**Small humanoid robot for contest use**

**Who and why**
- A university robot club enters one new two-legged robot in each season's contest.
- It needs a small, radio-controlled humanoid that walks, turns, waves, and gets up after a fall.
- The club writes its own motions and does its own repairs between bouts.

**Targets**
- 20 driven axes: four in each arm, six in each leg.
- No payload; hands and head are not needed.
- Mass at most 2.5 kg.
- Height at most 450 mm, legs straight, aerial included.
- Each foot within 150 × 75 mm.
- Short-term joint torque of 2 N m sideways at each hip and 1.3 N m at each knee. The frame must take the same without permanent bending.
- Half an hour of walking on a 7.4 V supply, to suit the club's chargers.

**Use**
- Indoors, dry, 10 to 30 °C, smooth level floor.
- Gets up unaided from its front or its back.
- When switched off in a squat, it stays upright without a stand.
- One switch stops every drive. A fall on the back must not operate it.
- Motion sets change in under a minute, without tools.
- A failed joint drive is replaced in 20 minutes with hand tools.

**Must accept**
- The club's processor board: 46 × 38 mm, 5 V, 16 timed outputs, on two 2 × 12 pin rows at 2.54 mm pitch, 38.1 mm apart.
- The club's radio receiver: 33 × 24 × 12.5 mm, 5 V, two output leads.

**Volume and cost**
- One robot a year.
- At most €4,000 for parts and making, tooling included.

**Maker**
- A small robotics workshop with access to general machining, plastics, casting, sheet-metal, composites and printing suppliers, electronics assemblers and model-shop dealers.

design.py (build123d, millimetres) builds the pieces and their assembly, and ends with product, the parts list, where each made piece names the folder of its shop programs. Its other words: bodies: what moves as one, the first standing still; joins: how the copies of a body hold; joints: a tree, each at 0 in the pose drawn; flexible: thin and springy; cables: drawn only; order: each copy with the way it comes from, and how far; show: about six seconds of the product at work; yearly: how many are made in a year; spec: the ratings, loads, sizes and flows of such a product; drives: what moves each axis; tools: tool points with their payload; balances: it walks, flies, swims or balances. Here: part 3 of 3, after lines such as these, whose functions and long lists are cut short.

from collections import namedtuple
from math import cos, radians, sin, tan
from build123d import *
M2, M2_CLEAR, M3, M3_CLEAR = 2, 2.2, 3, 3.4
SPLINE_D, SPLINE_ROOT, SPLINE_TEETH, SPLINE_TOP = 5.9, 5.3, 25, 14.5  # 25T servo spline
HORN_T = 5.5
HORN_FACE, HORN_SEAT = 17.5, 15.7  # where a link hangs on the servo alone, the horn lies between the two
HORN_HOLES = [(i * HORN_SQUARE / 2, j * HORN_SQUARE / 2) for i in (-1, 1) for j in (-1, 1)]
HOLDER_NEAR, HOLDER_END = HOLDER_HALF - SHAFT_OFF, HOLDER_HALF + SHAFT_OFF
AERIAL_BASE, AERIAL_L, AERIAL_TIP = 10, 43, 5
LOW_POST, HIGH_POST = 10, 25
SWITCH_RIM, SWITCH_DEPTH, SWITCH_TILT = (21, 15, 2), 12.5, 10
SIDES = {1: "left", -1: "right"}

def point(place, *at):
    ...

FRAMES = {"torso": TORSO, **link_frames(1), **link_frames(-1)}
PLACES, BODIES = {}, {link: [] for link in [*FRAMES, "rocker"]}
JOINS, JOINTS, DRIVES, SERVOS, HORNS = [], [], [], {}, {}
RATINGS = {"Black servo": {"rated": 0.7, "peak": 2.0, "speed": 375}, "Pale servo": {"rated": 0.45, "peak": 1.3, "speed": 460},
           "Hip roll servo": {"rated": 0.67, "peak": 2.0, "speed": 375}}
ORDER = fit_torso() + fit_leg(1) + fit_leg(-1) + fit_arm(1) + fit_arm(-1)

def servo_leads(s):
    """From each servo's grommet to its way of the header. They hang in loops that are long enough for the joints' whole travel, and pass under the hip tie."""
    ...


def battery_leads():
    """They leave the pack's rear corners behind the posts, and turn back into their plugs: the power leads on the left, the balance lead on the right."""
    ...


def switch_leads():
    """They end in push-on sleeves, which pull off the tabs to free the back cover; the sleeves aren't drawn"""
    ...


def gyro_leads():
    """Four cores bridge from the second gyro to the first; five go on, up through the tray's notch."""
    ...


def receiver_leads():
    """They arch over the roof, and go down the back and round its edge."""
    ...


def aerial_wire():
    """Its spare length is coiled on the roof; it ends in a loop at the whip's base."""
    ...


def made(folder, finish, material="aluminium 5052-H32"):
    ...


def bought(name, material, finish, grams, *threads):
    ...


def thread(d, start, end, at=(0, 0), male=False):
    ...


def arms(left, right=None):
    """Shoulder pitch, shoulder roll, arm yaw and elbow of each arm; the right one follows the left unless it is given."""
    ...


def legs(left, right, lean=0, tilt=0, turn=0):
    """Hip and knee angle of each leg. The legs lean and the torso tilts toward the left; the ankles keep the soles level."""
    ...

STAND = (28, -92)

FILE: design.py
WHITE, BLACK, BARE, BLUE = "white paint", "#1b1b1f anodised aluminium", "aluminium", "#1d5582 anodised aluminium"
CLEAR, PALE = "anodised aluminium", "#d5e0ee plastic"
BLACK_SERVO = "hobby servo standard 57 g, robot type with angle read-back, metal gears, 180 deg, 6 to 8.4 V, 2 N m, 2 A"
PALE_SERVO = "hobby servo standard 55 g, digital, metal gears, 180 deg, 6 to 8.4 V, 1.3 N m, 2 A"
HIP_ROLL_SERVO = "hobby servo standard 60 g, digital, metal gears, 180 deg, 6 to 8.4 V, 2 N m, 2.6 A"  # a stronger type in the pale case
BEARING = "flanged ball bearing F683ZZ, 3 x 7 x 3"
ROCKER = "rocker switch with side barriers, cut-out 19.2 x 13, 1-pole, 10 A, 4.8 push-on tabs"
SOCKET, HEADER = "pin header, female 2x12, 2.54 mm pitch, 8.5 mm high", "pin header 2x3, 2.54 mm pitch, straight, one pin left out"
PH_HEADER, XH_HEADER = "JST PH shrouded header S5B-PH-K, 5 ways, side entry", "JST XH shrouded header S3B-XH-A, 3 ways, side entry"
SPLINE_THREAD = thread(M3, SPLINE_TOP, SPLINE_TOP - 6)

product = {
    "name": "Small servo biped, 20 axes",
    "yearly": 1,
    "pieces": {
        "Chest shell": made("chest_shell", WHITE),
        "Back cover": made("back_cover", WHITE),
        "Shoulder mount": made("shoulder_mount", BLACK),
        "Pelvis": made("pelvis", BARE),
        "Battery tray": made("battery_tray", BARE),
        "Battery guard": made("battery_guard", "black plastic", "ABS V0"),
        "Shoulder yoke": made("shoulder_yoke", BLACK),
        "Elbow yoke": made("elbow_yoke", BLACK),
        "Arm holder": made("arm_holder", BLACK),
        "Roll yoke": made("roll_yoke", BARE),
        "Hip yoke": made("hip_yoke", BARE),
        "Hip plate": made("hip_plate", BARE),
        "Cross bracket A": made("cross_bracket_a", BARE),
        "Cross bracket B": made("cross_bracket_b", BARE),
        "Cross bracket C": made("cross_bracket_c", BARE),
        "Cross bracket D": made("cross_bracket_d", BARE),
        "Thigh outer left": made("thigh_outer_left", BARE),
        "Thigh inner left": made("thigh_inner_left", BARE),
        "Thigh outer right": made("thigh_outer_right", BARE),
        "Thigh inner right": made("thigh_inner_right", BARE),
        "Knee holder left": made("knee_holder_left", BARE),
        "Knee holder right": made("knee_holder_right", BARE),
        "Shin outer left": made("shin_outer_left", BARE),
        "Shin inner left": made("shin_inner_left", BARE),
        "Shin outer right": made("shin_outer_right", BARE),
        "Shin inner right": made("shin_inner_right", BARE),
        "Sole": made("sole", "white plastic", "ABS"),
        "Nut bar": made("nut_bar", CLEAR),
        "Black nut bar": made("nut_bar", BLACK),
        "Nut ring": made("nut_ring", CLEAR),
        "Black nut ring": made("nut_ring", BLACK),
        "Fork horn": made("fork_horn", BLUE, "aluminium 6061-T6"),
        "Hip roll horn": made("hip_roll_horn", BLUE, "aluminium 6061-T6"),
        "Control board": made("control_board", "green", "FR4"),
        "Cartridge": made("cartridge", "green", "FR4"),
        "Black servo case": bought(BLACK_SERVO, "PA6-GF30", "black plastic", 55.8),
        "Black servo output": bought(BLACK_SERVO, "steel", "steel", 1.2, SPLINE_THREAD),
        "Pale servo case": bought(PALE_SERVO, "PA6-GF30", PALE, 53.8),
        "Pale servo output": bought(PALE_SERVO, "steel", "steel", 1.2, SPLINE_THREAD),
        "Hip roll servo case": bought(HIP_ROLL_SERVO, "PA6-GF30", PALE, 58.8),
        "Hip roll servo output": bought(HIP_ROLL_SERVO, "steel", "steel", 1.2, SPLINE_THREAD),
        "Horn": bought("aluminium disc horn 20, 25T spline, four M2 threads", "aluminium", BLUE, 4.2,
                       *[thread(M2, HORN_FACE, HORN_FACE - HORN_T, at) for at in HORN_HOLES]),
        "Bearing outer ring": bought(BEARING, "steel", "steel", 0.35),
        "Bearing inner ring": bought(BEARING, "steel", "steel", 0.15),
        "Pivot standoff": {"bought": "STANDOFF M3x3"},
        "Stop washer": bought("nylon push-on retaining washer 4.1 x 10 x 1.5", "PA6", "#d8d6cc plastic", 0.11),
        "Clinch nut": {"bought": "CLINCH M2.5"},
        "Nut": {"bought": "ISO4032 M2"},
        **{piece: {"bought": piece.replace("Screw", "ISO7045" if "M2x" in piece else "ISO7380"), "finish": "zinc steel"} for piece in sorted(PLACES) if piece.startswith("Screw")},
        "Low post": bought("hexagon standoff M3 x 10, female-female, 5.5 across flats, aluminium", "aluminium", BARE, 0.6, thread(M3, LOW_POST, 0)),
        "High post": bought("male-female hexagon standoff M3 x 25 + 6, 5.5 across flats, aluminium", "aluminium", BARE, 1.8,
                            thread(M3, 0, -6, male=True), thread(M3, HIGH_POST, HIGH_POST - 6)),
        "Battery": bought("lithium polymer pack 2S 7.4 V 2200 mAh 20C, with 45 A protection board, thermistor and balance lead", "lithium polymer", "#b8bcc4 plastic", 105),
        "Battery strap": bought("hook-and-loop battery strap 12 x 200", "fabric", "black fabric", 2),
        "Battery ribbon": bought("polyester pull ribbon 10 x 50, with an adhesive end", "fabric", "red fabric", 0.1),
        "Hip tie": {**bought("nylon cable tie 200 x 3.6, 180 N, drawn round a servo case", "pa66", "natural white nylon", 0.96), "flexible": True},
        "Leg tie": bought("nylon cable tie 100 x 2.5, 80 N, drawn round a strip", "pa66", "natural white nylon", 0.3),
        "Knee tie": bought("nylon cable tie 100 x 2.5, 80 N, drawn round a strip and one lead", "pa66", "natural white nylon", 0.3),
        "Gyro": bought("hobby piezo gyro board, uncased, 5 V 20 mA", "FR4", "green plastic", 3),
        "Gyro tape": bought("double-sided foam tape 1 mm, 20 x 13", "foam", "grey foam", 0.1),
        "Accelerometer": bought("three-axis accelerometer on an adapter, 5 V 3 mA, 0.1 V per g", "FR4", "green plastic", 1.5),
        "Processor board": bought("processor board with 16 timer outputs and 10-bit converter, 5 V 150 mA", "FR4", "green plastic", 14),
        "Processor socket": bought(SOCKET, "PBT-GF30", "black plastic", 0.9),
        "Processor contacts": bought(SOCKET, "phosphor bronze", "gold", 0.12),
        "Servo header": bought("pin header 3x10, 2.54 mm pitch, angled", "brass", "black plastic", 2.5),
        "Receiver header": bought("pin header 3x2, 2.54 mm pitch, angled", "brass", "black plastic", 0.5),
        "Sensor header": bought("pin header 1x5, 2.54 mm pitch, angled", "brass", "black plastic", 0.4),
        "Servo plug": bought("servo plug, J type with key rib, 3 ways, 2.54 mm pitch, 3 A", "PA6", "#d8d6cc plastic", 0.4),
        "Gyro socket": bought(PH_HEADER, "PA6", "white plastic", 0.25),
        "Gyro pins": bought(PH_HEADER, "brass", "steel", 0.1),
        "Gyro plug": bought("JST PH crimp plug PHR-5, polarised", "PA6", "white plastic", 0.3),
        "Balance socket": bought(XH_HEADER, "PA6", "white plastic", 0.33),
        "Balance pins": bought(XH_HEADER, "brass", "steel", 0.12),
        "Balance plug": bought("JST XH crimp plug XHP-3, polarised", "PA6", "white plastic", 0.3),
        "Cartridge socket": bought("pin header, female 2x3, 2.54 mm pitch, angled, with a keying plug in one way", "PBT-GF30", "black plastic", 0.6),
        "Cartridge header": bought(HEADER, "PBT-GF30", "black plastic", 0.12),
        "Cartridge pins": bought(HEADER, "brass", "gold", 0.2),
        "Battery socket": bought("XT60PW-M board connector, 60 A peak", "PA6", "yellow plastic", 4.5),
        "Battery plug": bought("XT60 cable plug, 60 A peak", "PA6", "yellow plastic", 3.5),
        "Fuse holder": bought("board holder for a mini blade fuse, Keystone 3568, 30 A", "PA6", "black plastic", 1.3),
        "Fuse": bought("mini blade fuse 20 A", "zinc", "yellow plastic", 0.6),
        "Switch housing": bought(ROCKER, "PA6", "black plastic", 3.3),
        "Switch rocker": bought(ROCKER, "PA6", "black plastic", 1),
        "Receiver": bought("hobby radio receiver, 5 V 10 mA", "ABS", "black plastic", 12),
        "Crystal": bought("plug-in receiver crystal in its holder", "ABS", "#f0c010 plastic", 1),
        "Receiver tape": bought("double-sided foam tape 1 mm, 31 x 10.5", "foam", "black foam", 0.1),
        "Aerial base": bought("aluminium round spacer M3 x 10, threaded, outside 6", "aluminium", "aluminium", 0.6, thread(M3, AERIAL_BASE, 0)),
        "Aerial": bought("short whip aerial with an M3 stud", "brass", "black plastic", 2.5, thread(M3, 0, -4, male=True)),
    },
    "bodies": BODIES,
    "joins": JOINS,
    # Each range is what the joint's own two links allow. The hip units come to rest on the ankle units at about 118 degrees of knee bend,
    # and the controller stops the knee there, short of its 140
    "joints": JOINTS,
    "drives": DRIVES,
    "tools": [{"on": BODIES[f"{side} forearm"][0], "at": point(FRAMES[f"{side} forearm"], 0, 0, -HOLDER_END), "payload_kg": 0} for side in SIDES.values()],  # no grippers
    "balances": True,
    # Rails
    #   Battery: 2S pack, 7.4 V, 44 A, by two 14 AWG leads and the XT60 to three fuses on the control board.
    #   Servo rails, left and right: 7.4 V, each behind its own 20 A blade fuse and a MOSFET, on its half of a plane.
    #   Each feeds ten servos: about 2 A when walking, 6.9 A with all at their rating, 20.6 A with all stalled. The fuses change from behind, with the cover off.
    #   Switched rail: 7.4 V, 0.4 A, through a self-resetting fuse and, by two wires, the rocker switch. It turns both MOSFETs on, so the switch is the stop: it cuts every drive.
    #   Logic rail: 5 V, 0.4 A, from the regulator on the switched rail.
    # Drives and sensors
    #   Each servo has its own bridge and potentiometer, and no brake. Its three-core lead (2 A peak, 2.6 at the hip roll; 3 A plug) ends on its side's servo header, from the front:
    #   shoulder pitch, hip yaw, arm yaw, elbow, knee, shoulder roll, hip pitch, hip roll, ankle pitch, ankle roll.
    #   The logic chip makes the pulses for hip yaw and arm yaw, the processor's timers the other sixteen; arm and ankle angles come back on the pulse core.
    #   Gyros: one five-core lead to the PH socket; the logic chip times their pulses.
    #   Accelerometer: plugged on the sensor header, to three analogue inputs.
    #   Receiver: two three-core leads to the receiver header (5 V), timed by the logic chip.
    #   Cell voltages: the balance lead to its own shrouded XH socket, and only through 100 kilohms to two analogue inputs; its minus core ends there.
    "cables": servo_leads(1) + servo_leads(-1) + battery_leads() + switch_leads() + gyro_leads() + receiver_leads() + aerial_wire(),
    "order": ORDER,
    "show": [
        {"move": {"power switch": 2 * SWITCH_TILT}, "seconds": 0.2},
        {"move": arms((0, 30, -10, -20)), "seconds": 0.4},
        {"move": legs(STAND, STAND), "seconds": 1.1},
        {"move": legs(STAND, STAND, lean=16) | arms((0, 85, -10, -20), (0, 15, -10, -20)), "seconds": 0.5},
        {"move": legs(STAND, STAND, lean=7, tilt=20), "seconds": 0.5},
        {"move": legs(STAND, (-10, -45), lean=7, tilt=20, turn=15), "seconds": 0.6},
        {"move": legs(STAND, STAND, turn=15) | arms((70, 25, 50, 30)), "seconds": 0.6},
        {"move": legs(STAND, STAND) | arms((110, 40, -60, -70)), "seconds": 0.7},
        {"move": arms((100, 20, -20, 35)), "seconds": 0.5},
        {"move": legs((0, 0), (0, 0)) | arms((0, 20, 0, 0)), "seconds": 1.1},
        {"move": arms((0, 0, 0, 0)), "seconds": 0.3},
    ],
    "spec": {"grams": 2000, "volts": 7.4, "run_hours": 0.5,
             "loads": [{"joint": f"{side} {joint}", "newton_metres": RATINGS[kind]["peak"]}
                       for side in SIDES.values() for joint, kind in (("hip roll", "Hip roll servo"), ("knee", "Pale servo"))]},
}
